We keep being asked for a small worm gear reducer for conveyors, packing machines and valve drives, and I want our own at 20,000 a year. A 1,400 rpm motor drives it, in either direction, and the driven shaft needs 35 N·m at 140 rpm. Some customers hang a pulley on the output, so allow 1,000 N of side pull at its end. Machines run two shifts, averaging half torque, and I want 8,000 hours from that. Some do sit at full torque all shift, in indoor air from 0 to 35 °C. Play at the output should stay under 40 arc minutes. It must be sealed, work any way up and need no routine oil changes.

It has to drop onto frames made for the common 040 worm box. The driven shaft sits 50 mm above the frame, the motor shaft 40 above that. M6 bolts go 70 x 60 under the feet or 90 x 60 on the ends. Others hang it by either side: face 36.5 from the middle, 60 h8 spigot, M6 on a 75 circle with four at 45 degrees. The driven shaft is 18 mm with a 6 mm key, through a 78 mm long hollow output. The coupling wants 11 j6, 23 long, with a 4 mm key, and its shoulder 60 from the driven shaft. On the side away from the motor there's only 60 mm of room, measured from the driven shaft. Keep it under 3 kg, as one fitter holds it while starting the bolts.

Factory cost should be under 50 dollars. We're an ordinary gearbox firm: machining, grinding, gear cutting and assembly in house, and the usual outside suppliers for castings, forgings, plastics, sheet metal, heat treatment, coating and standard parts.

---

**What the gears have to carry**

The brief asks for 35 N·m; I design for 40, and for 1,200 N of side pull where it asks for 1,000. At 140 rpm, 40 N·m is 586 W. I expect about 85 per cent efficiency, so the input takes 4.7 N·m and 690 W, and about 100 W becomes heat.

The frames fix the shafts 40 mm apart. I split that into pitch radii of 30.9 for the wheel and 9.1 for the worm. The tooth force is 40 / 0.0309 = 1,290 N, which is also the worm's thrust. The worm's own tangential force, 4.7 / 0.0091 = 520 N, becomes the wheel's thrust. The gears push apart with about 500 N. As the motor runs both ways, both thrusts reverse.

A ratio of 10 can be one start and ten teeth, two and twenty, or three and thirty. One start needs a module of 61.8 / 10 = 6.18, which leaves the worm a root radius of 9.1 - 1.2 x 6.18 = 1.7 mm: no shaft at all. Two starts leave a 10.8 mm root, three leave 13.3, and bending stress falls with the cube of that, so two would nearly double it. I take three starts and an axial module of 2.06. With about 580 N on the input bearing, acting 22 mm from the mesh, the moment is 13 N·m and the bending stress at the root 55 MPa, where the tempered steel endures some 400 in reversed bending, or 200 at a sharp notch.

**Bronze only where it rubs**

The worm slides on the wheel at about 1.4 m/s, so I want hard steel on bronze. The worm is 31CrMoV9, turned from tempered bar and nitrided. A carburised worm would be quenched after cutting and need its thread ground true; nitriding has no quench.

A one-piece bronze wheel is simple, but its hub alone is about 50 cm³, against 38 cm³ for a plain toothed ring blank. The cost aim settles it: a CuSn12 ring on a cast iron hub. The ring is shrunk on with 0.035 to 0.076 mm of interference. Bronze grows more than iron, and 75 K of warming takes away about 0.02 mm, so I add a 6 mm key. If the key carried all 40 N·m, its 8 x 2.5 mm straight flank would press on the bronze at about 100 MPa, and CuSn12 yields at about 140. A hub flange and a circlip hold the ring sideways.

The teeth wrap round the worm. Plain helical teeth would be quicker to cut but touch it at a point. A hob for wrapped teeth must copy this worm, so the ring as designed has its teeth ball-milled on five axes. I estimate 80 minutes a wheel, or 26,700 machine hours a year at 20,000. That serves first batches; series production needs the dedicated hob.

**Getting a worm past a wheel**

A housing split through a shaft axis would run its oil joint across the bearing bores. Covers on both sides add a second register, O-ring and set of screws. I choose one opening on the side. The chamber is 78 to 79 mm across and passes the 67 mm wheel; one output bearing sits in the housing, the other in the cover. The cover centres on an 80 mm register and is held by eight M4 screws.

The worm then has to enter from the motor end with the wheel in place. The wheel's throat is 7.04 mm from the worm's axis, so nothing on the worm's tail exceeds 13.8 mm across, and the worm screws into mesh. That leaves too narrow a shoulder for the tail bearing, so an 18 mm support washer backs it.

For worm thrust, a pair of angular contact bearings at the motor end looks tidy. But a 40 mm bearing cannot start much nearer than 28 mm from the driven shaft, where it clears the wheel by about 1 mm. Two 12 mm bearings, a circlip and a seal then end at 60.8 mm, past the coupling shoulder. So there is one angular contact bearing at each end, a 7203-B and a 7301-B, each taking thrust outward into a circlip. Taper rollers would last longer but cost more. Plain ball bearings of the same size cost less, but a 6203 would see an equivalent load of 1.76 kN against a rating of 9.95 kN and last about 2,100 hours at 40 N·m.

The balls of the 7203-B and 7301-B bear at 40 degrees, so the side forces act some 22 mm either side of the mesh: 580 N on the bearing that takes the thrust and 260 N on the other, whose slant adds 1.14 x 260 = 300 N of thrust. The equivalent load is 0.35 x 580 + 0.57 x 1,590 = 1,110 N, and a rating of 10 kN gives about 8,700 hours at 40 N·m.

The output bearings are 6006. The next size down, with a 25 mm bore, would leave 0.3 mm of iron outside the keyway's corner; 30 mm leaves 2.8. The bearings are 46 mm apart between centres, so 1,200 N at the hub's end puts 1,200 x 62 / 46 = 1,620 N on the nearer one. With the gear forces that is about 2.5 kN, and 20,000 hours.

**Losing 100 watts**

A fan on the blind end of the worm would need some 20 mm beyond the housing's 50 mm face, and there are only 10. So the housing has to shed the heat itself. Five fins run down both ends and under the wheel, and three more stand on top. In iron, the two castings would go from about 1 kg to 2.7 and the box to about 4 kg. Aluminium A380 meets the mass limit and conducts better.

At 20,000 a year both castings are pressure die cast, the housing with four slides, since it has shape on all six sides. That asks for draft of 1 to 3 degrees, fairly even walls and cored corners. The bearing seats and mounting faces are machined, and the castings powder coated. The hub is sand cast and turned.

**Bought parts and assembly**

Bearings, circlips, shims, lip seals, cap, O-ring, keys, screws and plugs are standard. The input lip runs at 1.2 m/s against 0.2 at the output, and so hotter, but all the rubber is FKM: NBR would just bear the 91 °C I expect on a steel frame, and not the 112 °C of a box hung by a side. One M8 x 1 port takes a plain plug, the other a vent plug.

The key goes into the hub, then the ring at 200 °C, its circlip and both output bearings. A shim and this wheel set go in from the side, then the cover with its O-ring and shim. The worm, with its 7203-B on, screws in from the motor end. Both worm bearings must have the thick shoulder of the outer ring outward, or they can't take the thrust. Support washer, tail bearing and tail circlip follow, then the worm shim and input circlip. Seals, cap and plain plug come next, then 0.08 litre of synthetic oil, the vent plug and the input key. Pressing the worm out again pulls the tail bearing its weak way, so a fresh one goes in afterwards.

**Check against the brief**

- Torque and speed: worm, bearings and wheel key take 40 N·m at 140 rpm by calculation; the strength of the bronze teeth is to be tested.
- Side pull: 1,200 N against 1,000, met by calculation, as the nearer bearing lasts 20,000 hours.
- Life: about 8,700 hours for the worm bearings at a steady 40 N·m and 13,000 at 35, for the 8,000 asked, met by calculation even at full torque all shift, and so for any mix that averages half. Tooth and seal life are to be tested.
- Full torque in 35 °C air: to be tested when bolted to a steel frame. I estimate 1.8 W/K, so about 91 °C, which FKM bears. Hung by a side it is missed: about 1.3 W/K gives 112 °C, which FKM bears too, but the oil's life at that heat has still to be tested. Until it is, steady full load there needs air below about 14 °C, to get back to 91 °C, or a draught. This stays open: the housing needs enough fins to shed 1.8 W/K when hung too, or the buyer must agree to that limit. Even at 91 °C the case burns a hand. Any face may be hidden once the box is mounted, so two self-adhesive hot-surface signs must go in each carton (the parts list lacks them yet), for the fitter to stick where they can be seen. Within reach, the machine's builder must also fit a perforated guard. The heat has to be measured with that on, as it can only rise above 91 °C.
- Play: (0.17 backlash + 0.04 end play) / 30.9 is about 23 arc minutes when cold, of the 40 allowed; the shims set the end play, which takes in the slack inside the worm's bearings. At 91 °C the aluminium outgrows the steel by some 0.05 mm between the worm's circlips, which makes it 29. Tolerances and the wheel's end play come on top, so it isn't shown yet: they must be added up, and a hot box measured.
- Sealing, oil for life, running any way up and starting at 0 °C: to be tested. The vent must go in the higher port, or give way to a plain plug if both lie under oil.
- Frame, shaft and coupling sizes: met, with shafts 50 and 90 mm up, bolts 70 x 60 and 90 x 60, side faces at 36.5 with 60 h8 spigots and M6 on 75, an 18 mm bore 78 long with a 6 mm keyway, and an 11 j6 end, 23 long, with a 4 mm key and its shoulder at 60.
- Room away from the motor: 50 mm of 60, met.
- Mass: 2.3 kg of 3, met.
- Volume and cost: missed while the teeth are milled. That takes 26,700 machine hours a year, and 80 minutes at even 60 dollars an hour is 80 dollars a wheel. With the hob, not costed, and to be priced in full against the 50 dollars before release; the bronze ring, single cover and die castings serve it, while the angular contact bearings and FKM add to it.

The worm's lead angle is 18.8 degrees, so a load can drive it backwards. A hoist or a valve that must hold needs a brake.

design.py (build123d, millimetres) builds the pieces and their assembly, and ends with product, the parts list, where each made piece names the folder of its shop programs. Its other words: bodies: what moves as one, the first standing still; joins: how the copies of a body hold; joints: a tree, each at 0 in the pose drawn; flexible: thin and springy; couples: gears, screws, belts and cables; order: each copy with the way it comes from, and how far; show: about six seconds of the product at work; stands: false if it is held, hung or bolted down; mounted: what a wall, door or bench holds; yearly: how many are made in a year; spec: the ratings, loads, sizes and flows of such a product; lead: screwed in along its way; fills: oil, gas, sand, potting or vacuum in a vessel, not drawn; tolerances: datums, sizes and fits that matter, by piece.

FILE: design.py
from math import acos, asin, atan, cos, degrees, hypot, pi, radians, sin, sqrt, tan

from build123d import *


# Housing: the output axis lies along x, the worm along y with its blind end at -y
AXIS_Z, CENTRES, HEIGHT = 50, 40, 121.5
WORM_Z = AXIS_Z + CENTRES
END_Y, PAD_RISE, WALL = 50, 1, 3  # length and wall
BODY_X, BODY_Y, BODY_TOP = 34.5, 48, HEIGHT - PAD_RISE
PAD_X, PAD_W, PAD_H, PAD_T, FOOT_L = 28.5, 14, 32, 6.5, 24
WEB_X = PAD_X - PAD_W / 2
STRIP_W, STRIP_DROP = 7.5, 0.5
BOLT_D, BOLT_X, BOLT_Y, BOLT_ZS = 6.5, 30, 35, (15, 105)  # worm box 040: 70 x 60 and 90 x 60
SQUARE, SQUARE_STEP = 6.5, 8.2
SQUARE_DEEP = 1.5
BOSS_D, NOTCH_R, TUBE_D, BARREL_Y = 47, 1, 42, 22
TUNNEL_D, TUNNEL_Y, BORED_Y, LEDGE_X, LEDGE_W = 35.5, 26.5, 26, 12.8, 9
NOSE_Y = 51  # face of the input boss
DRAFT, CORE_DRAFT, BORE_DRAFT, CHAMBER_DRAFT = 2, 3, 1.5, 1
CAST_R, CORE_R, CORNER_R = 1, 1.7, 2

# Cooling fins and ribs
CHANNEL_W, CHANNEL_FLOOR, CHANNEL_CORNER, CHANNEL_TOP, CHANNEL_SLOPE = 37, 43.5, 6.5, 49, 50
FINS, FIN_T, FIN_PITCH, FIN_H = 5, 3, 7.4, 3.3
FIN_ROOT = 0.6  # fins and pockets have draft and root radii
TRAY_Z, TOP_FINS, TOP_FIN_Z = 107, 3, 118.5
RIB_T, RIB_X, RIB_YS, RIB_ZS, SHORT_RIB_ZS = 2.5, 26.5, (9, 28), (97.5, 103.5, 109.5), (80, 86)
SHORT_RIB_YS = (35, 47.5)
LOW_CORE = [(21.5, 9), (36, 9), (41, 14), (41, 28.5)]  # cored corners (y, z)
HIGH_CORES = [(43.2, 59.5), (43.2, 77.5), (34.9, 77.5)], [(43.7, 68.7), (43.7, 77.5), (34.9, 77.5)]  # left and right
DISH_Z, DISH_RS, DISH_DEEP = 70, (13, 21), 3.5  # the end walls dip under the bosses to stay thin

# Side faces of worm box 040, measured from the middle
FACE_X, SPIGOT_X, SPIGOT_D, DRUM_X, DRUM_R = 36.5, 39, 60, 33.5, 43.2
LOBES, STAR_R, VALLEY_R, LOBE_W, VALLEY_ANGLE, FLANK_R = 8, 43, 39, 13, 3.2, 12
SIDE_PCD, SIDE_M, SIDE_THREAD, SIDE_DRILLED = 75, 6, 8, 10
KIDNEY_WALL, KIDNEY_ANGLE, KIDNEY_DEEP = 2, 13.5, 9.5
MOAT_RS, MOAT_DEEP = (23.5, 27.8), 5

SEAT_X, COVER_T, COVER_AF, COVER_CORNER = 24.5, 5, 88, 4
SCREW_R, SCREW_M, SCREW_L, SCREW_CLEAR, SCREW_ROOM = 43.8, 4, 12, 4.5, 8.5
SCREW_THREAD, SCREW_DRILLED = 8.2, 9.6
REGISTER_D, REGISTER_PLAY, REGISTER_DEEP, CHAMBER_D = 80, 0.03, 10, 79.5
REGISTER_LEAD, REGISTER_CONE = 0.6, 60  # lead-in for the O-ring
ORING_D, CORD, ORING_X, GLAND_D, GLAND_W = 76, 2, 21, 76.8, 2.65
COVER_HOLLOW, HOUSING_HOLLOW, HOLLOW_DEEP = (30.5, 35.5), (30.5, 37.5), 7  # cored ring round each output bearing
PLUG_X, PLUG_Z, PLUG_M, PLUG_L, PLUG_HEAD, PLUG_BOSS, PLUG_SPOT, WASHER_T = 22.5, 103, 8, 8, 12, 14, 15, 1  # DIN 908 M8 x 1
VENT_Y, VENT_Z, VENT_HEAD = 14, 114, 5
PITCH = {4: 0.7, 6: 1, 8: 1}

# Bearings (ISO 15), seals (DIN 3760) and shims (DIN 988): bore, outside, width
WORM_BEARING, TAIL_BEARING, WHEEL_BEARING = (17, 40, 12), (12, 37, 12), (30, 55, 13)  # 7203-B, 7301-B (thick shoulder of the outer ring outward) and 6006
INPUT_SEAL, OUTPUT_SEAL = (17, 40, 7), (30, 40, 7)
WORM_SHIM, WHEEL_SHIM, SUPPORT = (28, 39.9, 0.5), (45, 54.9, 0.5), (12.1, 18, 1.2)
BEARING_Y, TAIL_BEARING_Y, BEARING_X, END_PLAY = 28, 26.5, 16.5, 0.02  # inner faces of the bearings, and play at each end
INPUT_RING, TAIL_RING, RING_PLAY = (42.5, 1.75), (39, 1.5), 0.1  # DIN 472 for bores of 40 and 37: groove, thickness
RELIEF_D, RELIEF_DEEP, LEAD_IN, TIGHT, SLIP = 48, 1, 0.5, 0.01, 0.01
CAP_FACE, CAP_T, SEAL_GRIP = 39, 7, 0.1  # the rubber presses on bore and shaft
TRACK_UNDER = 0.1  # the seal tracks (h11) are thinner than the journals, so that the bearings pass without scoring them
WORM_JOURNAL, TAIL_JOURNAL, HUB_JOURNAL = (b[0] + TIGHT for b in (WORM_BEARING, TAIL_BEARING, WHEEL_BEARING))  # k6
BORE_D, TAIL_SEAT, WHEEL_SEAT = (b[1] + SLIP for b in (WORM_BEARING, TAIL_BEARING, WHEEL_BEARING))  # H7: the outer rings slide
WORM_TRACK, HUB_TRACK = INPUT_SEAL[0] - TRACK_UNDER, OUTPUT_SEAL[0] - TRACK_UNDER
TRACK_Y, TRACK_X = BEARING_Y + WORM_BEARING[2], BEARING_X + WHEEL_BEARING[2]
GROOVE_Y = TRACK_Y + END_PLAY + WORM_SHIM[2] + INPUT_RING[1]
TAIL_GROOVE_Y = TAIL_BEARING_Y + TAIL_BEARING[2] + END_PLAY + TAIL_RING[1]
SHOULDER_X = TRACK_X + END_PLAY + WHEEL_SHIM[2]

# Gear set, right-handed
STARTS, TEETH, MODULE, PRESSURE, BACKLASH = 3, 30, 2.06, 20, 0.17  # axial module
STEP, WHEEL_R = pi * MODULE, TEETH * MODULE / 2
LEAD, WORM_R = STARTS * STEP, CENTRES - WHEEL_R
FLANK = atan(tan(radians(PRESSURE)) / cos(atan(LEAD / (2 * pi * WORM_R))))
TIP_R, THROAT_R = WORM_R + MODULE, WORM_R - MODULE
CLEAR_R, ROOT_R = WORM_R + 1.25 * MODULE, WORM_R - 1.2 * MODULE  # roots of wheel and worm, from the worm's axis
ROOT_GAP = STEP / 2 - 2 * (WORM_R - ROOT_R) * tan(FLANK) + BACKLASH

# Worm shaft with a solid, keyed input end and no motor flange
THREAD_Y, NECK_D, NECK_RAMP, NECK_R, COLLAR_D, COLLAR_Y = 13, 13, 2, 2, 21, 25
TAIL_COLLAR_D, TAIL_COLLAR_Y = 13.8, 23  # the whole tail passes the wheel's throat, so the worm screws in and out
SUPPORT_Y, TAIL_Y = TAIL_BEARING_Y - SUPPORT[2], TAIL_BEARING_Y + TAIL_BEARING[2] + 1
UNDERCUT_W, UNDERCUT = 2, 0.25
INPUT_D, INPUT_L, INPUT_Y, CENTRE_D = 11, 23, 60, 3.5
CENTRE_DEEP, SEAL_RAMP = CENTRE_D / 2 / tan(radians(30)), 1.5
KEY_W, KEY_L, KEYSEAT, KEY_GRIP = 4, 16, 2.5, 0.02  # DIN 6885 A, in a seat of P9
KEY_Y, TIP_Y = INPUT_Y + INPUT_L / 2, INPUT_Y + INPUT_L

# Wheel
HUB_BORE, KEYWAY_W, KEYWAY_TO = 18, 6, 11.8  # DIN 6885
LAND, HUB_RELIEF, HUB_SHOULDER = 23, 19, 36
RIM_D, RIM_W, RIM_BORE, RIM_CHAMFER = 67, 16, 38, 1
RIM_SEAT, FLANGE_D, FLANGE_T = RIM_BORE + 0.06, 43, 5  # shrink fit H7/u6 against a flange
RIM_RING = (36, 1.75)  # DIN 471 for a shaft of 38, as the bronze grips less when hot
WHEEL_KEY_W, WHEEL_KEY_L, WHEEL_KEYSEAT, RIM_KEYWAY_TO = 6, 14, 3.5, 21.8  # DIN 6885 A

SIDES = (1, -1)
EDGE = 0.5
ON_BASE = (Align.CENTER, Align.CENTER, Align.MIN)
RIGHT, LEFT = (Plane((0, 0, AXIS_Z), x_dir=(0, 0, 1), z_dir=(s, 0, 0)) for s in SIDES)
BACK, FRONT = (Plane((0, 0, WORM_Z), x_dir=(0, 0, 1), z_dir=(0, s, 0)) for s in SIDES)
PORT = Plane.YZ.offset(PLUG_X).shift_origin((PLUG_X, 0, PLUG_Z))
VENT = Plane((0, VENT_Y, VENT_Z))
KEY_FLOOR = Plane((INPUT_D / 2 - KEYSEAT, 0, KEY_Y), x_dir=(0, 0, 1), z_dir=(1, 0, 0))
WHEEL_KEY_FLOOR = Plane((WHEEL_KEYSEAT - RIM_BORE / 2, 0, 0), x_dir=(0, 0, 1), z_dir=(-1, 0, 0))


def polar(r, angle):
    return r * cos(radians(angle)), r * sin(radians(angle))


SIDE_HOLES = [polar(SIDE_PCD / 2, k * 360 / LOBES) for k in range(LOBES)]
SCREW_HOLES = [polar(SCREW_R, (k + 0.5) * 360 / LOBES) for k in range(LOBES)]
END_HOLES = [Plane((a * BOLT_X, s * END_Y, z), x_dir=(1, 0, 0), z_dir=(0, s, 0)) for s in SIDES for a in SIDES for z in BOLT_ZS]
FOOT_HOLES = [Plane((a * BOLT_X, b * BOLT_Y, z), x_dir=(0, b, 0), z_dir=(0, 0, s)) for s, z in zip(SIDES, (HEIGHT, 0)) for a in SIDES for b in SIDES]


def turned(profile, on=Plane.XY):
    """A profile of (radius, height) revolved about the normal of a plane."""
    with BuildPart() as body:
        with BuildSketch(Plane.XZ):
            Polygon(*profile, align=None)
        revolve(axis=Axis.Z)
    return on * body.part


def drafted(outline, height, angle, on=Plane.XY):
    """An outline raised from a plane, narrowing by its draft."""
    with BuildPart() as body:
        for prism in extrude(outline, amount=height, dir=(0, 0, 1), mode=Mode.PRIVATE).solids():
            add(prism.draft([f for f in prism.faces() if abs(f.normal_at().Z) < 0.1], Plane.XY, angle))
    return on * body.part


def mirrored(half):
    return half + [(r, -z) for r, z in reversed(half) if z]


def tapped(size, thread, drilled):
    """A blind tapped hole that ends in the drill's point."""
    r = (size - PITCH[size]) / 2
    return turned([(0, 0), (size / 2, 0), (size / 2, -thread), (r, -thread), (r, -drilled), (0, -drilled - r * tan(radians(20)))])


def pin_core(mouth, depth):
    """A cast round hole with draft."""
    return turned([(0, 0), (mouth / 2, 0), (mouth / 2 - depth * tan(radians(CORE_DRAFT)), -depth), (0, -depth)])


def ring_core(radii, mouth, floor, on=Plane.XY):
    """A cast ring groove with draft and a rounded floor."""
    lean = abs(mouth - floor) * tan(radians(CORE_DRAFT))
    with BuildPart() as core:
        with BuildSketch(Plane.XZ) as section:
            Polygon((radii[0], mouth), (radii[1], mouth), (radii[1] - lean, floor), (radii[0] + lean, floor), align=None)
            fillet([v for v in section.vertices() if abs(v.Y - floor) < 0.01], CAST_R)
        revolve(axis=Axis.Z)
    return on * core.part


def pocket_core(outline, depth, angle, on=Plane.XY):
    """A cast pocket with draft and a rounded floor."""
    with BuildPart() as core:
        add(drafted(outline, depth, angle))
        fillet(core.edges().group_by(Axis.Z)[-1], CAST_R)
    return on * core.part


def octagon():
    with BuildSketch() as outline:
        RegularPolygon(COVER_AF / 2, LOBES, major_radius=False, rotation=180 / LOBES)
        fillet(outline.vertices(), COVER_CORNER)
    return outline.sketch


def corner_cores(*outlines):
    with BuildSketch() as corners:
        for outline in outlines:
            for s in SIDES:
                Polygon(*[(s * y, z) for y, z in outline[::s]], align=None)
        fillet(corners.vertices(), CORE_R)
    return corners.sketch


def side_face(start, stock):
    """Drum, lobed mounting face and spigot, the same on housing and cover."""
    tip, valley = degrees(asin(LOBE_W / 2 / STAR_R)), 180 / LOBES - VALLEY_ANGLE
    with BuildSketch() as star:
        with BuildLine():
            for a in range(0, 360, 360 // LOBES):
                RadiusArc(polar(VALLEY_R, a - valley), polar(STAR_R, a - tip), FLANK_R)
                CenterArc((0, 0), STAR_R, a - tip, 2 * tip)
                RadiusArc(polar(STAR_R, a + tip), polar(VALLEY_R, a + valley), FLANK_R)
                CenterArc((0, 0), VALLEY_R, a + valley, 2 * VALLEY_ANGLE)
        make_face()
    with BuildSketch() as kidney:
        with BuildLine():
            inner = CenterArc((0, 0), SPIGOT_D / 2 + KIDNEY_WALL, -KIDNEY_ANGLE, 2 * KIDNEY_ANGLE)
            outer = ThreePointArc(polar(VALLEY_R, KIDNEY_ANGLE), (VALLEY_R - KIDNEY_WALL, 0), polar(VALLEY_R, -KIDNEY_ANGLE))
            Line(inner @ 1, outer @ 0)
            Line(outer @ 1, inner @ 0)
        make_face()
        fillet(kidney.vertices(), CORE_R)
    with BuildPart() as side:
        with Locations((0, 0, start)):
            Cone(DRUM_R + (DRUM_X - start) * tan(radians(BORE_DRAFT)), DRUM_R, DRUM_X - start, align=ON_BASE)
        add(drafted(star.sketch, FACE_X + stock - DRUM_X, DRAFT, Plane.XY.offset(DRUM_X)))
        with BuildSketch(Plane.XY.offset(FACE_X + stock)):
            Circle(SPIGOT_D / 2 + stock)
        extrude(amount=SPIGOT_X - FACE_X - stock, taper=CORE_DRAFT if stock else 0)
        with PolarLocations(0, LOBES, 180 / LOBES):
            add(pocket_core(kidney.sketch, KIDNEY_DEEP + stock, CORE_DRAFT, Plane.XY.offset(FACE_X + stock).reverse()), mode=Mode.SUBTRACT)
        add(ring_core(MOAT_RS, SPIGOT_X, SPIGOT_X - MOAT_DEEP), mode=Mode.SUBTRACT)
    return side.part


def output_bore():
    """Profile of the 6006 seat, the relief for its inner ring and the seal bore."""
    seat, seal, step = WHEEL_SEAT / 2, OUTPUT_SEAL[1] / 2, SHOULDER_X + RELIEF_DEEP
    return [(0, BEARING_X), (seat + LEAD_IN, BEARING_X), (seat, BEARING_X + LEAD_IN), (seat, SHOULDER_X), (RELIEF_D / 2, SHOULDER_X),
            (RELIEF_D / 2, step), (seal, step), (seal, SPIGOT_X - LEAD_IN), (seal + LEAD_IN, SPIGOT_X), (0, SPIGOT_X)]


def fin_channel():
    """The air round the fins, which run down both ends and under the wheel."""
    corner = (2 * CHANNEL_FLOOR - CHANNEL_CORNER) / sqrt(2)
    with BuildSketch() as comb:
        Trapezoid(CHANNEL_W + 0.6, 15, 90 + DRAFT, align=ON_BASE[1:])
        with GridLocations(FIN_PITCH, 0, FINS, 1):
            Trapezoid(FIN_T + 0.2, FIN_H, 90 - CORE_DRAFT, align=ON_BASE[1:], mode=Mode.SUBTRACT)
        fillet(comb.vertices().group_by(Axis.Y)[0], FIN_ROOT)
    with BuildPart() as channel:
        for angle in range(-180, 1, 45):
            out = Vector(0, *polar(1, angle))
            with BuildSketch(Plane(RIGHT.origin + out * (corner if angle % 90 else CHANNEL_FLOOR), (1, 0, 0), Vector(1, 0, 0).cross(out))):
                add(comb.sketch)
            extrude(amount=END_Y, both=True)
        with BuildSketch(Plane.YZ):
            Polygon(*[(s * (BODY_Y + run), CHANNEL_TOP + run * tan(radians(CHANNEL_SLOPE))) for s in SIDES for run in (-PAD_T, HEIGHT)[::s]], align=None)
        extrude(amount=BODY_X, both=True, mode=Mode.SUBTRACT)
    return channel.part


def wall_dish():
    """The shallow hollow that thins an end wall between worm boss and wheel chamber."""
    with BuildPart() as dish:
        with BuildSketch(Plane.XZ):
            with BuildLine():
                blend = Spline((DISH_RS[0], BODY_Y - DISH_DEEP), (DISH_RS[1], BODY_Y), tangents=((1, 0), (1, 0.05)))
                Polyline(blend @ 1, (DISH_RS[1], END_Y), (0, END_Y), (0, BODY_Y - DISH_DEEP), blend @ 0)
            make_face()
        revolve(axis=Axis.Z)
    return dish.part


def worm_core(end):
    """Half of the cast tunnel for the worm."""
    # Its ledges keep the upper cover screws out of the oil, and back the tail bearing when the worm is pressed out
    steps = [(TAIL_SEAT, END_Y - CAP_T + 0.5)] * (end == FRONT) + [(BORE_D, NOSE_Y + 1)]
    seats = [(0, TUNNEL_Y)]
    for size, mouth in steps:
        r, floor = size / 2 - 0.3, seats[-1][1]
        seats += [(r - (mouth - floor) * tan(radians(BORE_DRAFT)), floor), (r, mouth)]
    with BuildSketch() as tunnel:
        Circle(TUNNEL_D / 2)
        with PolarLocations(LEDGE_X + LEDGE_W, 2, 90):
            SlotOverall(2 * LEDGE_W, LEDGE_W, mode=Mode.SUBTRACT)
        fillet(tunnel.vertices().filter_by(lambda v: abs(Vector(v).length - TUNNEL_D / 2) < 0.01), CORNER_R)
    with BuildPart() as core:
        add(drafted(tunnel.sketch, TUNNEL_Y, BORE_DRAFT, Plane.XY.offset(TUNNEL_Y).reverse()))
        add(turned([*seats, (0, mouth)]))
    return end * core.part


def worm_seat(size, ring, groove_y, mouth):
    """Profile of a worm bearing's seat, with its DIN 472 groove and a lead-in."""
    r, near = size / 2, groove_y - ring[1] - RING_PLAY
    return [(0, BORED_Y), (r, BORED_Y), (r, near), (ring[0] / 2, near), (ring[0] / 2, groove_y), (r, groove_y), (r, mouth - LEAD_IN), (r + LEAD_IN, mouth), (0, mouth)]


def housing_body(stock=0):
    """The housing before it is bored; stock lies on the faces that are milled."""
    with BuildSketch() as pocket:
        half = [(END_Y - FOOT_L - WALL, STRIP_DROP + WALL), (END_Y - FOOT_L, PAD_T), (END_Y - PAD_T, PAD_T), (END_Y - PAD_T, FOOT_L), (END_Y - STRIP_DROP - WALL, FOOT_L + WALL)]
        half += [(y, HEIGHT - z) for y, z in reversed(half)]
        Polygon(*half, *[(-y, z) for y, z in reversed(half)], align=None)
        fillet(pocket.vertices(), CORNER_R)
    with BuildSketch() as ribs:
        for (y0, y1), heights in ((RIB_YS, RIB_ZS), (SHORT_RIB_YS, SHORT_RIB_ZS)):
            with Locations([(s * (y0 + y1) / 2, z) for s in SIDES for z in heights]):
                SlotOverall(y1 - y0, RIB_T)
    with BuildSketch() as tray:
        RectangleRounded(CHANNEL_W, 2 * (BODY_Y - WALL), CORNER_R)
    with BuildSketch() as chamber:
        Circle(CHAMBER_D / 2)
    with BuildSketch() as square:
        Rectangle(SQUARE, SQUARE)
    with BuildPart() as body:
        # Box, raised strips and corner pads
        with Locations((0, 0, HEIGHT / 2)):
            Box(2 * BODY_X, 2 * BODY_Y, BODY_TOP - PAD_RISE)
            with GridLocations(2 * PAD_X, 0, 2, 1):
                Box(STRIP_W, 2 * (END_Y - STRIP_DROP), HEIGHT - 2 * STRIP_DROP)
        with Locations((0, 0, (PAD_H - stock) / 2), (0, 0, HEIGHT - (PAD_H - stock) / 2)):
            with GridLocations(2 * PAD_X, 2 * END_Y - FOOT_L + stock, 2, 2):
                Box(PAD_W, FOOT_L + stock, PAD_H + stock)
        add([end * Pos(DISH_Z - WORM_Z, 0) * wall_dish() for end in (FRONT, BACK)], mode=Mode.SUBTRACT)
        # Worm bosses, run into the upper pads
        with BuildSketch(Plane.XZ) as boss:
            with Locations((0, WORM_Z)):
                Circle(BOSS_D / 2)
            with Locations([(s * (WEB_X + WALL / 2), HEIGHT - PAD_H) for s in SIDES]):
                Rectangle(WALL, PAD_H - PAD_T, align=ON_BASE[1:])
            fillet([v for v in boss.vertices() if abs(abs(v.X) - WEB_X) < 0.01 and WORM_Z < v.Y < TRAY_Z], NOTCH_R)
        extrude(amount=END_Y + stock, both=True)
        # Fins, side pockets with room for nuts behind the pads, cored corners and ribs
        add(fin_channel(), mode=Mode.SUBTRACT)
        for s, high_core in zip(SIDES, HIGH_CORES):
            side = Plane((0, 0, 0), (0, s, 0), (s, 0, 0))
            add(pocket_core(pocket.sketch, PAD_W, DRAFT, side.offset(-WEB_X - PAD_W)), mode=Mode.SUBTRACT)
            add(pocket_core(corner_cores(LOW_CORE, high_core), WEB_X - WALL / 2, BORE_DRAFT, side.offset(-WEB_X)), mode=Mode.SUBTRACT)
        for s in SIDES:
            add(drafted(ribs.sketch, RIB_X - WEB_X, CORE_DRAFT, Plane((s * WEB_X, 0, 0), (0, s, 0), (s, 0, 0))))
        # Finned tray on top, with the worm tube as its floor
        add(pocket_core(tray.sketch, BODY_TOP - TRAY_Z, DRAFT, Plane.XY.offset(BODY_TOP).reverse()), mode=Mode.SUBTRACT)
        with BuildSketch(Plane.XZ):
            with Locations((0, TRAY_Z)), GridLocations(FIN_PITCH, 0, TOP_FINS, 1):
                Trapezoid(FIN_T + 0.5, TOP_FIN_Z - TRAY_Z, 90 - DRAFT, align=ON_BASE[1:])
        extrude(amount=BODY_Y - 1, both=True)
        with BuildSketch(VENT.offset(stock)):
            Circle(PLUG_BOSS / 2)
        extrude(amount=TRAY_Z - VENT_Z, taper=-DRAFT)
        waist = mirrored([(BOSS_D / 2, -BARREL_Y - 1), (TUBE_D / 2, -BARREL_Y)])
        add(turned([(0, -END_Y), (BOSS_D / 2, -END_Y), *waist, (BOSS_D / 2, NOSE_Y + stock), (0, NOSE_Y + stock)], BACK))
        # Square pockets beside the bolt holes
        with Locations([p * Pos(0, s * SQUARE_STEP, stock) for p in END_HOLES for s in SIDES] + [p * Pos(SQUARE_STEP, 0, stock) for p in FOOT_HOLES]):
            add(drafted(square.sketch, SQUARE_DEEP + stock, CORE_DRAFT, Plane.XY.reverse()), mode=Mode.SUBTRACT)
        # Plug boss and cover seat on the right, closed side on the left
        with BuildSketch(Plane.YZ):
            with Locations((0, PLUG_Z)):
                Circle(PLUG_BOSS / 2)
        extrude(amount=PLUG_X + stock)
        add(drafted(octagon(), SEAT_X + stock - WEB_X, CORE_DRAFT, RIGHT.offset(WEB_X)))
        add(LEFT * side_face(WEB_X, stock))
        # Wheel chamber
        add(pocket_core(chamber.sketch, SEAT_X + 1 + BEARING_X, CHAMBER_DRAFT, LEFT.offset(-SEAT_X - 1)), mode=Mode.SUBTRACT)
        add(ring_core(HOUSING_HOLLOW, BEARING_X, BEARING_X + HOLLOW_DEEP, LEFT), mode=Mode.SUBTRACT)
        add([worm_core(end) for end in (FRONT, BACK)], mode=Mode.SUBTRACT)
    return body.part


def make_housing():
    with BuildPart() as housing:
        add(housing_body())
        # Seats for the 7203-B and its seal, the 7301-B and the cap
        add(turned(worm_seat(BORE_D, INPUT_RING, GROOVE_Y, NOSE_Y), BACK), mode=Mode.SUBTRACT)
        add(turned(worm_seat(TAIL_SEAT, TAIL_RING, TAIL_GROOVE_Y, END_Y - CAP_T), FRONT), mode=Mode.SUBTRACT)
        with Locations(FRONT.offset(END_Y)):
            CounterSinkHole(BORE_D / 2, BORE_D / 2 + LEAD_IN, CAP_T, 90)
        # Output bores and the register for the cover
        add(turned(output_bore(), LEFT), mode=Mode.SUBTRACT)
        with Locations(RIGHT.offset(SEAT_X)):
            CounterSinkHole(REGISTER_D / 2, REGISTER_D / 2 + REGISTER_LEAD, REGISTER_DEEP, REGISTER_CONE)
        with Locations([RIGHT * Pos(*p, SEAT_X) for p in SCREW_HOLES]):
            add(tapped(SCREW_M, SCREW_THREAD, SCREW_DRILLED), mode=Mode.SUBTRACT)
        with Locations([LEFT * Pos(*p, FACE_X) for p in SIDE_HOLES]):
            add(tapped(SIDE_M, SIDE_THREAD, SIDE_DRILLED), mode=Mode.SUBTRACT)
        # Bolt holes and oil ports
        with Locations(*END_HOLES, *FOOT_HOLES):
            Hole(BOLT_D / 2, PAD_T + 1)
        with Locations(PORT, VENT):
            CounterBoreHole(PLUG_M / 2, PLUG_SPOT / 2, 0, PLUG_X)
    return housing.part


def cover_body(stock=0):
    """The cover before it is bored; stock lies on the faces that are turned."""
    with BuildPart() as body:
        add(drafted(octagon(), COVER_T + stock, DRAFT, Plane.XY.offset(SEAT_X - stock)))
        add(side_face(SEAT_X + COVER_T, stock))
        with BuildSketch(Plane.XY.offset(SEAT_X - stock)):
            Circle((REGISTER_D - REGISTER_PLAY) / 2 + 1.5 * stock)
        extrude(amount=BEARING_X - SEAT_X + stock, taper=DRAFT if stock else 0)
        add(ring_core(COVER_HOLLOW, BEARING_X, BEARING_X + HOLLOW_DEEP), mode=Mode.SUBTRACT)
        with Locations([(*p, SPIGOT_X) for p in SCREW_HOLES]):
            add(pin_core(SCREW_ROOM, SPIGOT_X - SEAT_X - COVER_T), mode=Mode.SUBTRACT)
    return body.part


def make_side_cover():
    with BuildPart() as cover:
        add(cover_body())
        chamfer(cover.edges().group_by(Axis.Z)[0].sort_by(SortBy.RADIUS)[-1], EDGE)
        add(turned(output_bore()), mode=Mode.SUBTRACT)
        with BuildSketch(Plane.XY.offset(ORING_X)):
            Circle(REGISTER_D / 2)
            Circle(GLAND_D / 2, mode=Mode.SUBTRACT)
        extrude(amount=GLAND_W / 2, both=True, mode=Mode.SUBTRACT)
        with Locations([(*p, SEAT_X + COVER_T) for p in SCREW_HOLES]):
            Hole(SCREW_CLEAR / 2, COVER_T)
        with Locations([(*p, FACE_X) for p in SIDE_HOLES]):
            add(tapped(SIDE_M, SIDE_THREAD, SIDE_DRILLED), mode=Mode.SUBTRACT)
    return cover.part


def undercut(r, shoulder):
    """Profile of the grinding relief between a shoulder and its journal."""
    return [(r - UNDERCUT, shoulder), (r - UNDERCUT, shoulder + UNDERCUT_W), (r, shoulder + UNDERCUT_W)]


def seal_track(journal, track, start, end):
    """Profile from the end of a journal along the seal's track to its lead-in."""
    return [(journal / 2, start), (track / 2, start + EDGE), (track / 2, end - SEAL_RAMP), (track / 2 - EDGE, end)]


def make_worm_shaft():
    tail, stub, flare = TAIL_JOURNAL / 2, INPUT_D / 2, (TIP_R + 0.2 - ROOT_R) * tan(FLANK)
    thread = [(TIP_R, THREAD_Y), (NECK_D / 2, THREAD_Y + NECK_RAMP)]
    nose_half = [*thread, (NECK_D / 2, COLLAR_Y), (COLLAR_D / 2, COLLAR_Y), (COLLAR_D / 2, BEARING_Y), *undercut(WORM_JOURNAL / 2, BEARING_Y),
                 *seal_track(WORM_JOURNAL, WORM_TRACK, TRACK_Y, INPUT_Y), *undercut(stub, INPUT_Y),
                 (stub, TIP_Y - EDGE), (stub - EDGE, TIP_Y), (CENTRE_D / 2, TIP_Y), (0, TIP_Y - CENTRE_DEEP)]
    tail_half = [*thread, (NECK_D / 2, TAIL_COLLAR_Y - NECK_RAMP), (TAIL_COLLAR_D / 2, TAIL_COLLAR_Y), (TAIL_COLLAR_D / 2, SUPPORT_Y), *undercut(tail, SUPPORT_Y),
                 (tail, TAIL_Y - EDGE), (tail - EDGE, TAIL_Y), (CENTRE_D / 2, TAIL_Y), (0, TAIL_Y - CENTRE_DEEP)]
    with BuildPart() as turn:
        with BuildLine():
            Helix(LEAD, LEAD, WORM_R)
        with BuildSketch(Plane.XZ):
            Polygon(*mirrored([(ROOT_R, -ROOT_GAP / 2), (TIP_R + 0.2, -ROOT_GAP / 2 - flare)]), align=None)
        sweep(is_frenet=True)
    with BuildPart() as blank:
        with BuildSketch(Plane.XZ) as outline:
            Polygon(*[(r, -y) for r, y in reversed(tail_half)], *nose_half, align=None)
            fillet(outline.vertices().filter_by(lambda v: abs(v.X - NECK_D / 2) < 0.01), NECK_R)
        revolve(axis=Axis.Z)
    between_necks = Cylinder(2 * TIP_R, THREAD_Y + COLLAR_Y)
    with BuildPart() as worm:
        add(blank.part & between_necks)
        for k in range(-2 * STARTS, STARTS):
            add(Pos(0, 0, k * STEP) * turn.part, mode=Mode.SUBTRACT)
        add(blank.part - between_necks)
        with BuildSketch(KEY_FLOOR):
            SlotOverall(KEY_L, KEY_W - KEY_GRIP)
        extrude(amount=KEY_W, mode=Mode.SUBTRACT)
    return worm.part


def make_wheel_hub():
    bore, land, face, back = HUB_BORE / 2, SPIGOT_X - LAND, RIM_W / 2, RIM_W / 2 + FLANGE_T
    end = [(HUB_SHOULDER / 2, back), (HUB_SHOULDER / 2, BEARING_X), *undercut(HUB_JOURNAL / 2, BEARING_X),
           *seal_track(HUB_JOURNAL, HUB_TRACK, TRACK_X, SPIGOT_X), (0, SPIGOT_X)]
    r, groove, wall = RIM_SEAT / 2, RIM_RING[0] / 2, face + RIM_RING[1] + RING_PLAY
    seat = [(FLANGE_D / 2, -back), (FLANGE_D / 2, -face), *undercut(r, -face), (r, face), (groove, face), (groove, wall), (r, wall), (r, back - EDGE), (r - EDGE, back)]
    with BuildPart() as hub:
        add(turned([*[(r, -x) for r, x in reversed(end)], *seat, *end]))
        add(turned(mirrored([(0, SPIGOT_X), (bore + EDGE, SPIGOT_X), (bore, SPIGOT_X - EDGE), (bore, land), (HUB_RELIEF / 2, land - SEAL_RAMP)])), mode=Mode.SUBTRACT)
        Box(KEYWAY_TO, KEYWAY_W, 2 * SPIGOT_X, align=(Align.MIN, Align.CENTER, Align.CENTER), mode=Mode.SUBTRACT)
        with BuildSketch(WHEEL_KEY_FLOOR):
            SlotOverall(WHEEL_KEY_L, WHEEL_KEY_W - KEY_GRIP)
        extrude(amount=WHEEL_KEY_W, mode=Mode.SUBTRACT)
    return hub.part


def wheel_flank(z, side):
    """Points from root to tip of the flank that the worm's thread sweeps out in one plane of the wheel."""
    def swept(r, angle):
        x, y = CENTRES - r * cos(angle), r * sin(angle)
        thread = LEAD * atan(z / x) / (2 * pi) + side * (STEP / 4 - (hypot(x, z) - WORM_R) * tan(FLANK))
        return side * degrees(angle + (thread - y) / WHEEL_R)

    root = CENTRES - sqrt(CLEAR_R ** 2 - z ** 2)
    radii = [root + (RIM_D / 2 + 0.3 - root) * (k / 10) ** 2 for k in range(11)]
    return [polar(r, side * max(swept(r, acos(root / r) * k / 50) for k in range(-50, 51))) for r in radii]


def make_wheel_rim():
    with BuildPart() as space:
        for z in [(RIM_W / 2 + 0.1) * k / 4 for k in range(-4, 5)]:
            with BuildSketch(Plane.XY.offset(z)):
                with BuildLine():
                    ahead, behind = Spline(*wheel_flank(z, 1)), Spline(*wheel_flank(z, -1))
                    Line(ahead @ 0, behind @ 0)
                    Line(ahead @ 1, behind @ 1)
                make_face()
        loft()
    with BuildPart() as rim:
        Cylinder(RIM_D / 2, RIM_W)
        chamfer(rim.edges().filter_by(GeomType.CIRCLE), RIM_CHAMFER)
        Torus(CENTRES, THROAT_R, mode=Mode.SUBTRACT)
        with PolarLocations(0, TEETH):
            add(space.part, mode=Mode.SUBTRACT)
        add(turned(mirrored([(0, RIM_W / 2), (RIM_BORE / 2 + EDGE, RIM_W / 2), (RIM_BORE / 2, RIM_W / 2 - EDGE)])), mode=Mode.SUBTRACT)
        Box(RIM_KEYWAY_TO, WHEEL_KEY_W, RIM_W, align=(Align.MIN, Align.CENTER, Align.CENTER), mode=Mode.SUBTRACT)
    return rim.part


def make_ring(bore, outside, width):
    """A shim, a washer or one ring of a bearing."""
    with BuildPart() as ring:
        Cylinder(outside / 2, width, align=ON_BASE)
        Hole(bore / 2)
    return ring.part


def make_bearing(bore, outside, width):
    # Balls and cage are one band on the outer ring, which runs in the inner ring's raceway
    land, pitch_r, ball_r = bore + 0.32 * (outside - bore), (bore + outside) / 4, 0.13 * (outside - bore)
    with BuildPart() as inner:
        add(make_ring(bore, land, width))
        with Locations((0, 0, width / 2)):
            Torus(pitch_r, ball_r + 0.03, mode=Mode.SUBTRACT)
    with BuildPart() as outer:
        add(make_ring(land + 0.5, outside, width))
        with Locations((0, 0, width / 2)):
            Torus(pitch_r, ball_r)
    return inner.part, outer.part


def make_seal(bore, outside, width):
    """DIN 3760 A, with its back at z = 0 and its lip toward the oil."""
    a, b = (bore - TRACK_UNDER) / 2 - SEAL_GRIP, outside / 2 + SEAL_GRIP
    return turned([(a + 0.6, 0), (b, 0), (b, EDGE - width), (b - 0.3, -width), (b - 1.4, -width), (b - 1.4, -1.5), (a + 2.2, -1.5),
                   (a + 2.2, 1 - width), (a + 0.6, 1 - width), (a, 1.6 - width), (a, 2.2 - width), (a + 0.6, -2)])


def make_blind_cap():
    r = BORE_D / 2 + SEAL_GRIP
    return turned([(0, 0), (CAP_FACE / 2, 0), (r, CAP_FACE / 2 - r), (r, EDGE - CAP_T), (r - 0.3, -CAP_T), (r - 1.5, -CAP_T), (r - 1.5, -1.5), (0, -1.5)])


def make_retaining_ring(groove, thickness, side=-1):
    """A circlip for a bore (side -1) or a shaft (1)."""
    free = groove / 2 + 3.1 * side
    with BuildPart() as ring:
        with BuildSketch():
            for (r, shift), mode in zip([(free, -0.8 * side), (groove / 2, 0)][::side], (Mode.ADD, Mode.SUBTRACT)):
                with Locations((shift, 0)):
                    Circle(r, mode=mode)
            Rectangle(groove, 9, align=(Align.MIN, Align.CENTER), mode=Mode.SUBTRACT)
            with Locations([polar(free, s * degrees(asin(6.8 / free))) for s in SIDES]):
                Circle(2.7)
                Circle(1.25, mode=Mode.SUBTRACT)
        extrude(amount=-thickness)
    return ring.part


def make_key(width, length):
    with BuildPart() as key:
        with BuildSketch():
            SlotOverall(length, width)
        extrude(amount=width)
    return key.part


def make_screw(size, length, head, height, socket):
    """A cap screw or a screw plug with a hexagon socket."""
    with BuildPart() as screw:
        add(turned([(0, -length), (size / 2 - EDGE, -length), (size / 2, EDGE - length), (size / 2, 0), (head / 2, 0), (head / 2, height - 0.4), (head / 2 - 0.4, height), (0, height)]))
        with BuildSketch(Plane.XY.offset(height)):
            RegularPolygon(socket / 2, 6, major_radius=False)
        extrude(amount=-0.55 * size, mode=Mode.SUBTRACT)
    return screw.part


def make_vent_plug():
    with BuildPart() as plug:
        add(make_screw(PLUG_M, PLUG_L, PLUG_HEAD, VENT_HEAD, 4))
        with BuildSketch():
            Circle(PLUG_M / 4)
        extrude(amount=-PLUG_L, mode=Mode.SUBTRACT)
    return plug.part


if __name__ == "__main__":
    worm_inner, worm_outer = make_bearing(*WORM_BEARING)
    tail_inner, tail_outer = make_bearing(*TAIL_BEARING)
    wheel_inner, wheel_outer = make_bearing(*WHEEL_BEARING)
    screw = make_screw(SCREW_M, SCREW_L, 7, 4, 3)
    assembly = Compound(children=[
        Location() * make_housing(),  # Housing-1
        Location(RIGHT) * make_side_cover(),  # Side cover-1
        Location(BACK) * make_worm_shaft(),  # Worm shaft-1
        Location(RIGHT) * make_wheel_hub(),  # Wheel hub-1
        Location(RIGHT) * Rot(Z=180) * make_wheel_rim(),  # Wheel rim-1
        Location(RIGHT) * Location(WHEEL_KEY_FLOOR) * make_key(WHEEL_KEY_W, WHEEL_KEY_L),  # Wheel key-1
        Location(RIGHT.offset(RIM_W / 2 + RIM_RING[1])) * make_retaining_ring(*RIM_RING, side=1),  # Rim retaining ring-1
        Location(BACK.offset(BEARING_Y)) * worm_inner,  # Worm bearing inner-1
        Location(BACK.offset(BEARING_Y)) * worm_outer,  # Worm bearing outer-1
        Location(BACK.offset(TRACK_Y + END_PLAY)) * make_ring(*WORM_SHIM),  # Worm shim-1
        Location(BACK.offset(GROOVE_Y)) * make_retaining_ring(*INPUT_RING),  # Retaining ring-1
        Location(FRONT.offset(SUPPORT_Y)) * make_ring(*SUPPORT),  # Support washer-1
        Location(FRONT.offset(TAIL_BEARING_Y)) * tail_inner,  # Tail bearing inner-1
        Location(FRONT.offset(TAIL_BEARING_Y)) * tail_outer,  # Tail bearing outer-1
        Location(FRONT.offset(TAIL_GROOVE_Y)) * make_retaining_ring(*TAIL_RING),  # Tail retaining ring-1
        *[Location(side.offset(BEARING_X)) * wheel_inner for side in (LEFT, RIGHT)],  # Output bearing inner
        *[Location(side.offset(BEARING_X)) * wheel_outer for side in (LEFT, RIGHT)],  # Output bearing outer
        *[Location(side.offset(SHOULDER_X - WHEEL_SHIM[2])) * make_ring(*WHEEL_SHIM) for side in (LEFT, RIGHT)],  # Output shim
        *[Location(side.offset(SPIGOT_X - LEAD_IN)) * make_seal(*OUTPUT_SEAL) for side in (LEFT, RIGHT)],  # Output seal
        Location(BACK.offset(NOSE_Y - LEAD_IN)) * make_seal(*INPUT_SEAL),  # Input seal-1
        Location(FRONT.offset(END_Y)) * make_blind_cap(),  # Blind cap-1
        Location(RIGHT.offset(ORING_X)) * Torus((ORING_D + CORD) / 2, CORD / 2),  # O-ring-1
        *[Location(RIGHT) * Pos(*p, SEAT_X + COVER_T) * screw for p in SCREW_HOLES],  # Cover screw, thread lock
        Location(BACK) * Location(KEY_FLOOR) * make_key(KEY_W, KEY_L),  # Input key-1
        *[Location(port) * make_ring(PLUG_M + 0.2, PLUG_HEAD, WASHER_T) for port in (PORT, VENT)],  # Sealing washer
        Location(PORT.offset(WASHER_T)) * make_screw(PLUG_M, PLUG_L, PLUG_HEAD, 3, 4),  # Oil plug-1
        Location(VENT.offset(WASHER_T)) * make_vent_plug(),  # Vent plug-1
    ])


def both(name):
    return [f"{name}-1", f"{name}-2"]


def put(way, travel, *copies):
    return {"put": list(copies), "from": list(way.z_dir), "travel": travel}


PAINT = "#bdbdb4 paint"  # powder coat on the castings, wet paint on the cap
PLUG_THREAD = [{"male": True, "d": PLUG_M, "pitch": PITCH[PLUG_M], "from": [0, 0, 0], "to": [0, 0, -PLUG_L]}]
SEAT_FIT = {"size": [-SLIP, 0.025 - SLIP], "position": 0.03}  # H7, and the centres within 0.03
product = {
    "name": "Worm gear reducer, size 040, ratio 10",
    "yearly": 20000,
    "pieces": {
        "Housing": {"folder": "housing", "material": "aluminium A380", "finish": PAINT},
        "Side cover": {"folder": "side_cover", "material": "aluminium A380", "finish": PAINT},
        "Worm shaft": {"folder": "worm_shaft", "material": "nitriding steel 31CrMoV9", "finish": "steel"},
        "Wheel hub": {"folder": "wheel_hub", "material": "cast iron", "finish": "cast iron"},
        "Wheel rim": {"folder": "wheel_rim", "material": "bronze CuSn12", "finish": "bronze"},
        "Worm bearing inner": {"bought": "BEARING 7203-B", "material": "steel", "finish": "steel"},
        "Worm bearing outer": {"bought": "BEARING 7203-B", "material": "steel", "finish": "steel"},
        "Tail bearing inner": {"bought": "BEARING 7301-B", "material": "steel", "finish": "steel"},
        "Tail bearing outer": {"bought": "BEARING 7301-B", "material": "steel", "finish": "steel"},
        "Output bearing inner": {"bought": "BEARING 6006"},
        "Output bearing outer": {"bought": "BEARING 6006"},
        "Worm shim": {"bought": "shim ring DIN 988 28x40x0.5", "material": "steel", "finish": "steel"},
        "Output shim": {"bought": "shim ring DIN 988 45x55x0.5", "material": "steel", "finish": "steel"},
        "Retaining ring": {"bought": "internal circlip DIN 472 40x1.75", "material": "spring steel", "finish": "blackened steel", "flexible": True},
        "Tail retaining ring": {"bought": "internal circlip DIN 472 37x1.5", "material": "spring steel", "finish": "blackened steel", "flexible": True},
        "Rim retaining ring": {"bought": "external circlip DIN 471 38x1.75", "material": "spring steel", "finish": "blackened steel", "flexible": True},
        "Support washer": {"bought": "support washer DIN 988 S 12x18x1.2", "material": "spring steel", "finish": "steel"},
        # Seals and cap have a steel case under a thin rubber skin, and each lip a garter spring
        "Output seal": {"bought": "radial shaft seal DIN 3760 A 30x40x7 FKM", "material": "rubber FKM", "finish": "black rubber", "grams": 8},
        "Input seal": {"bought": "radial shaft seal DIN 3760 A 17x40x7 FKM", "material": "rubber FKM", "finish": "black rubber", "grams": 11},
        "Blind cap": {"bought": "sealing end cap 40x7 FKM, steel-cased", "material": "rubber FKM", "finish": PAINT, "grams": 13},
        "O-ring": {"bought": f"ORING {ORING_D}x{CORD}", "material": "rubber FKM"},
        "Cover screw, thread lock": {"bought": f"ISO4762 M{SCREW_M}x{SCREW_L}", "finish": "zinc steel"},
        "Input key": {"bought": "parallel key DIN 6885 A 4x4x16", "material": "steel C45", "finish": "steel"},
        "Wheel key": {"bought": "parallel key DIN 6885 A 6x6x14", "material": "steel C45", "finish": "steel"},
        "Sealing washer": {"bought": "sealing washer DIN 7603 A 8x12x1", "material": "aluminium", "finish": "aluminium"},
        "Oil plug": {"bought": "screw plug DIN 908 M8x1", "material": "brass", "finish": "brass", "threads": PLUG_THREAD},
        "Vent plug": {"bought": "breather plug M8x1, opens at 0.2 bar", "material": "brass", "finish": "brass", "threads": PLUG_THREAD},
    },
    "bodies": {"frame": ["Housing-1"], "worm": ["Worm shaft-1", "Input key-1", "Support washer-1", "Worm bearing inner-1", "Tail bearing inner-1"],
               "wheel": ["Wheel hub-1", "Wheel rim-1", "Wheel key-1", "Rim retaining ring-1", *both("Output bearing inner")]},
    "joins": [*[[part, "Worm shaft-1", "press"] for part in ("Input key-1", "Worm bearing inner-1", "Tail bearing inner-1")],
              *[[part, "Wheel hub-1", "press"] for part in ("Wheel key-1", "Wheel rim-1", *both("Output bearing inner"))],
              *[[part, "Housing-1", "press"] for part in ("Output seal-1", "Input seal-1", "Blind cap-1")], ["Output seal-2", "Side cover-1", "press"]],
    "joints": [{"name": "input", "type": "hinge", "on": "frame", "moves": "worm", "at": [0, 0, WORM_Z], "axis": [0, 1, 0]},
               {"name": "output", "type": "hinge", "on": "frame", "moves": "wheel", "at": [0, 0, AXIS_Z], "axis": [1, 0, 0]}],
    "couples": [{"follows": "output", "drive": "input", "ratio": STARTS / TEETH, "between": ["Wheel rim-1", "Worm shaft-1"], "starts": STARTS}],
    "order": [
        {"put": ["Housing-1"]},
        put(RIGHT, 75, "Output shim-1"),
        # The rim goes on at 200 C
        {"group": "wheel", "steps": [{"put": ["Wheel hub-1"]}, put(Plane.XY.reverse(), 10, "Wheel key-1"), put(RIGHT, 50, "Wheel rim-1"), put(RIGHT, 35, "Rim retaining ring-1"),
                                     put(LEFT, 30, "Output bearing inner-1", "Output bearing outer-1"),
                                     put(RIGHT, 30, "Output bearing inner-2", "Output bearing outer-2")]},
        put(RIGHT, 85, "@wheel"),
        {"group": "cover", "steps": [{"put": ["Side cover-1"]}, put(LEFT, 15, "O-ring-1"), put(LEFT, 20, "Output shim-2")]},
        put(RIGHT, 30, "@cover"),
        put(RIGHT, 25, *[f"Cover screw, thread lock-{k + 1}" for k in range(LOBES)]),
        {"group": "worm", "steps": [{"put": ["Worm shaft-1"]}, put(BACK, 60, "Worm bearing inner-1", "Worm bearing outer-1")]},
        {**put(BACK, 95, "@worm"), "lead": LEAD, "at": [0, 0, WORM_Z]},
        # The tail bearing is pressed by its inner ring while the worm stands on its input end
        put(FRONT, 30, "Support washer-1"), put(FRONT, 30, "Tail bearing inner-1", "Tail bearing outer-1"), put(FRONT, 15, "Tail retaining ring-1"),
        put(BACK, 50, "Worm shim-1"), put(BACK, 50, "Retaining ring-1"),
        put(LEFT, 15, "Output seal-1"), put(RIGHT, 15, "Output seal-2"), put(BACK, 45, "Input seal-1"), put(FRONT, 15, "Blind cap-1"),
        put(PORT, 20, "Sealing washer-1"), put(PORT, 25, "Oil plug-1"),
        # The oil goes in before the vent plug
        put(VENT, 10, "Sealing washer-2"), put(VENT, 20, "Vent plug-1"), put(Plane.XY, 10, "Input key-1"),
    ],
    "show": [{"move": {"input": 3600}, "seconds": 6, "steady": True}],
    "fills": [{"in": "Housing-1", "of": "synthetic gear oil", "litres": 0.08}],
    "stands": False, "mounted": ["Housing-1"],
    "tolerances": {"Housing": {"datums": [[SEAT_X, 0, AXIS_Z + REGISTER_D / 2 + 2], [-ORING_X, 0, AXIS_Z + WHEEL_SEAT / 2]],
                               "features": [{"at": [-FACE_X - 1, 0, AXIS_Z], "d": SPIGOT_D, "size": "h8"},
                                            {"at": [ORING_X, 0, AXIS_Z], "d": REGISTER_D, "size": "H7", "position": 0.03},
                                            {"at": [2 - TRACK_X, 0, AXIS_Z], "d": WHEEL_SEAT, **SEAT_FIT},
                                            {"at": [0, BEARING_Y + 9, WORM_Z], "d": BORE_D, **SEAT_FIT},
                                            {"at": [0, -TAIL_BEARING_Y - 9, WORM_Z], "d": TAIL_SEAT, **SEAT_FIT}]},
                   "Side cover": {"features": [{"at": [0, 0, FACE_X + 1], "d": SPIGOT_D, "size": "h8"}, {"at": [0, 0, TRACK_X - 2], "d": WHEEL_SEAT, **SEAT_FIT},
                                               {"at": [0, 0, SEAT_X - 1], "d": REGISTER_D - REGISTER_PLAY, "size": [-0.01, 0.02]}]},  # g7
                   "Wheel hub": {"features": [{"at": [0, 0, SPIGOT_X - LAND / 2], "d": HUB_BORE, "size": "H7"},
                                              {"at": [0, 0, 0], "d": RIM_SEAT, "size": [0, 0.016], "position": 0.02}]},
                   "Wheel rim": {"datums": [[0, FLANGE_D / 2, RIM_W / 2], [0, RIM_BORE / 2, 0]],
                                 "features": [{"at": [0, 0, 0], "d": RIM_BORE, "size": "H7", "position": 0.03}]},
                   "Worm shaft": {"features": [{"at": [0, 0, KEY_Y], "d": INPUT_D, "size": [-0.003, 0.008]}]}},  # j6
    "spec": {
        "size": [2 * SPIGOT_X, END_Y + TIP_Y, HEIGHT], "grams": 2300, "rpm": 1400, "celsius": [-15, 40],  # of the air round it
        "mates": [["Housing-1", "worm box 040"], ["Wheel hub-1", "keyed hub 18"], ["Worm shaft-1", "keyed shaft 11"]],
        "work": [{"drive": "input", "by": "motor", "out": "output", "travel": 36, "newtons": 40000, "rated": 4700}],
        "loads": [{"joint": "output", "newton_metres": 40}, {"joint": "input", "newton_metres": 4.7},
                  {"on": "Wheel hub-1", "newtons": 1200, "way": [0, 0, -1], "at": [SPIGOT_X, 0, AXIS_Z]}],
    },
}
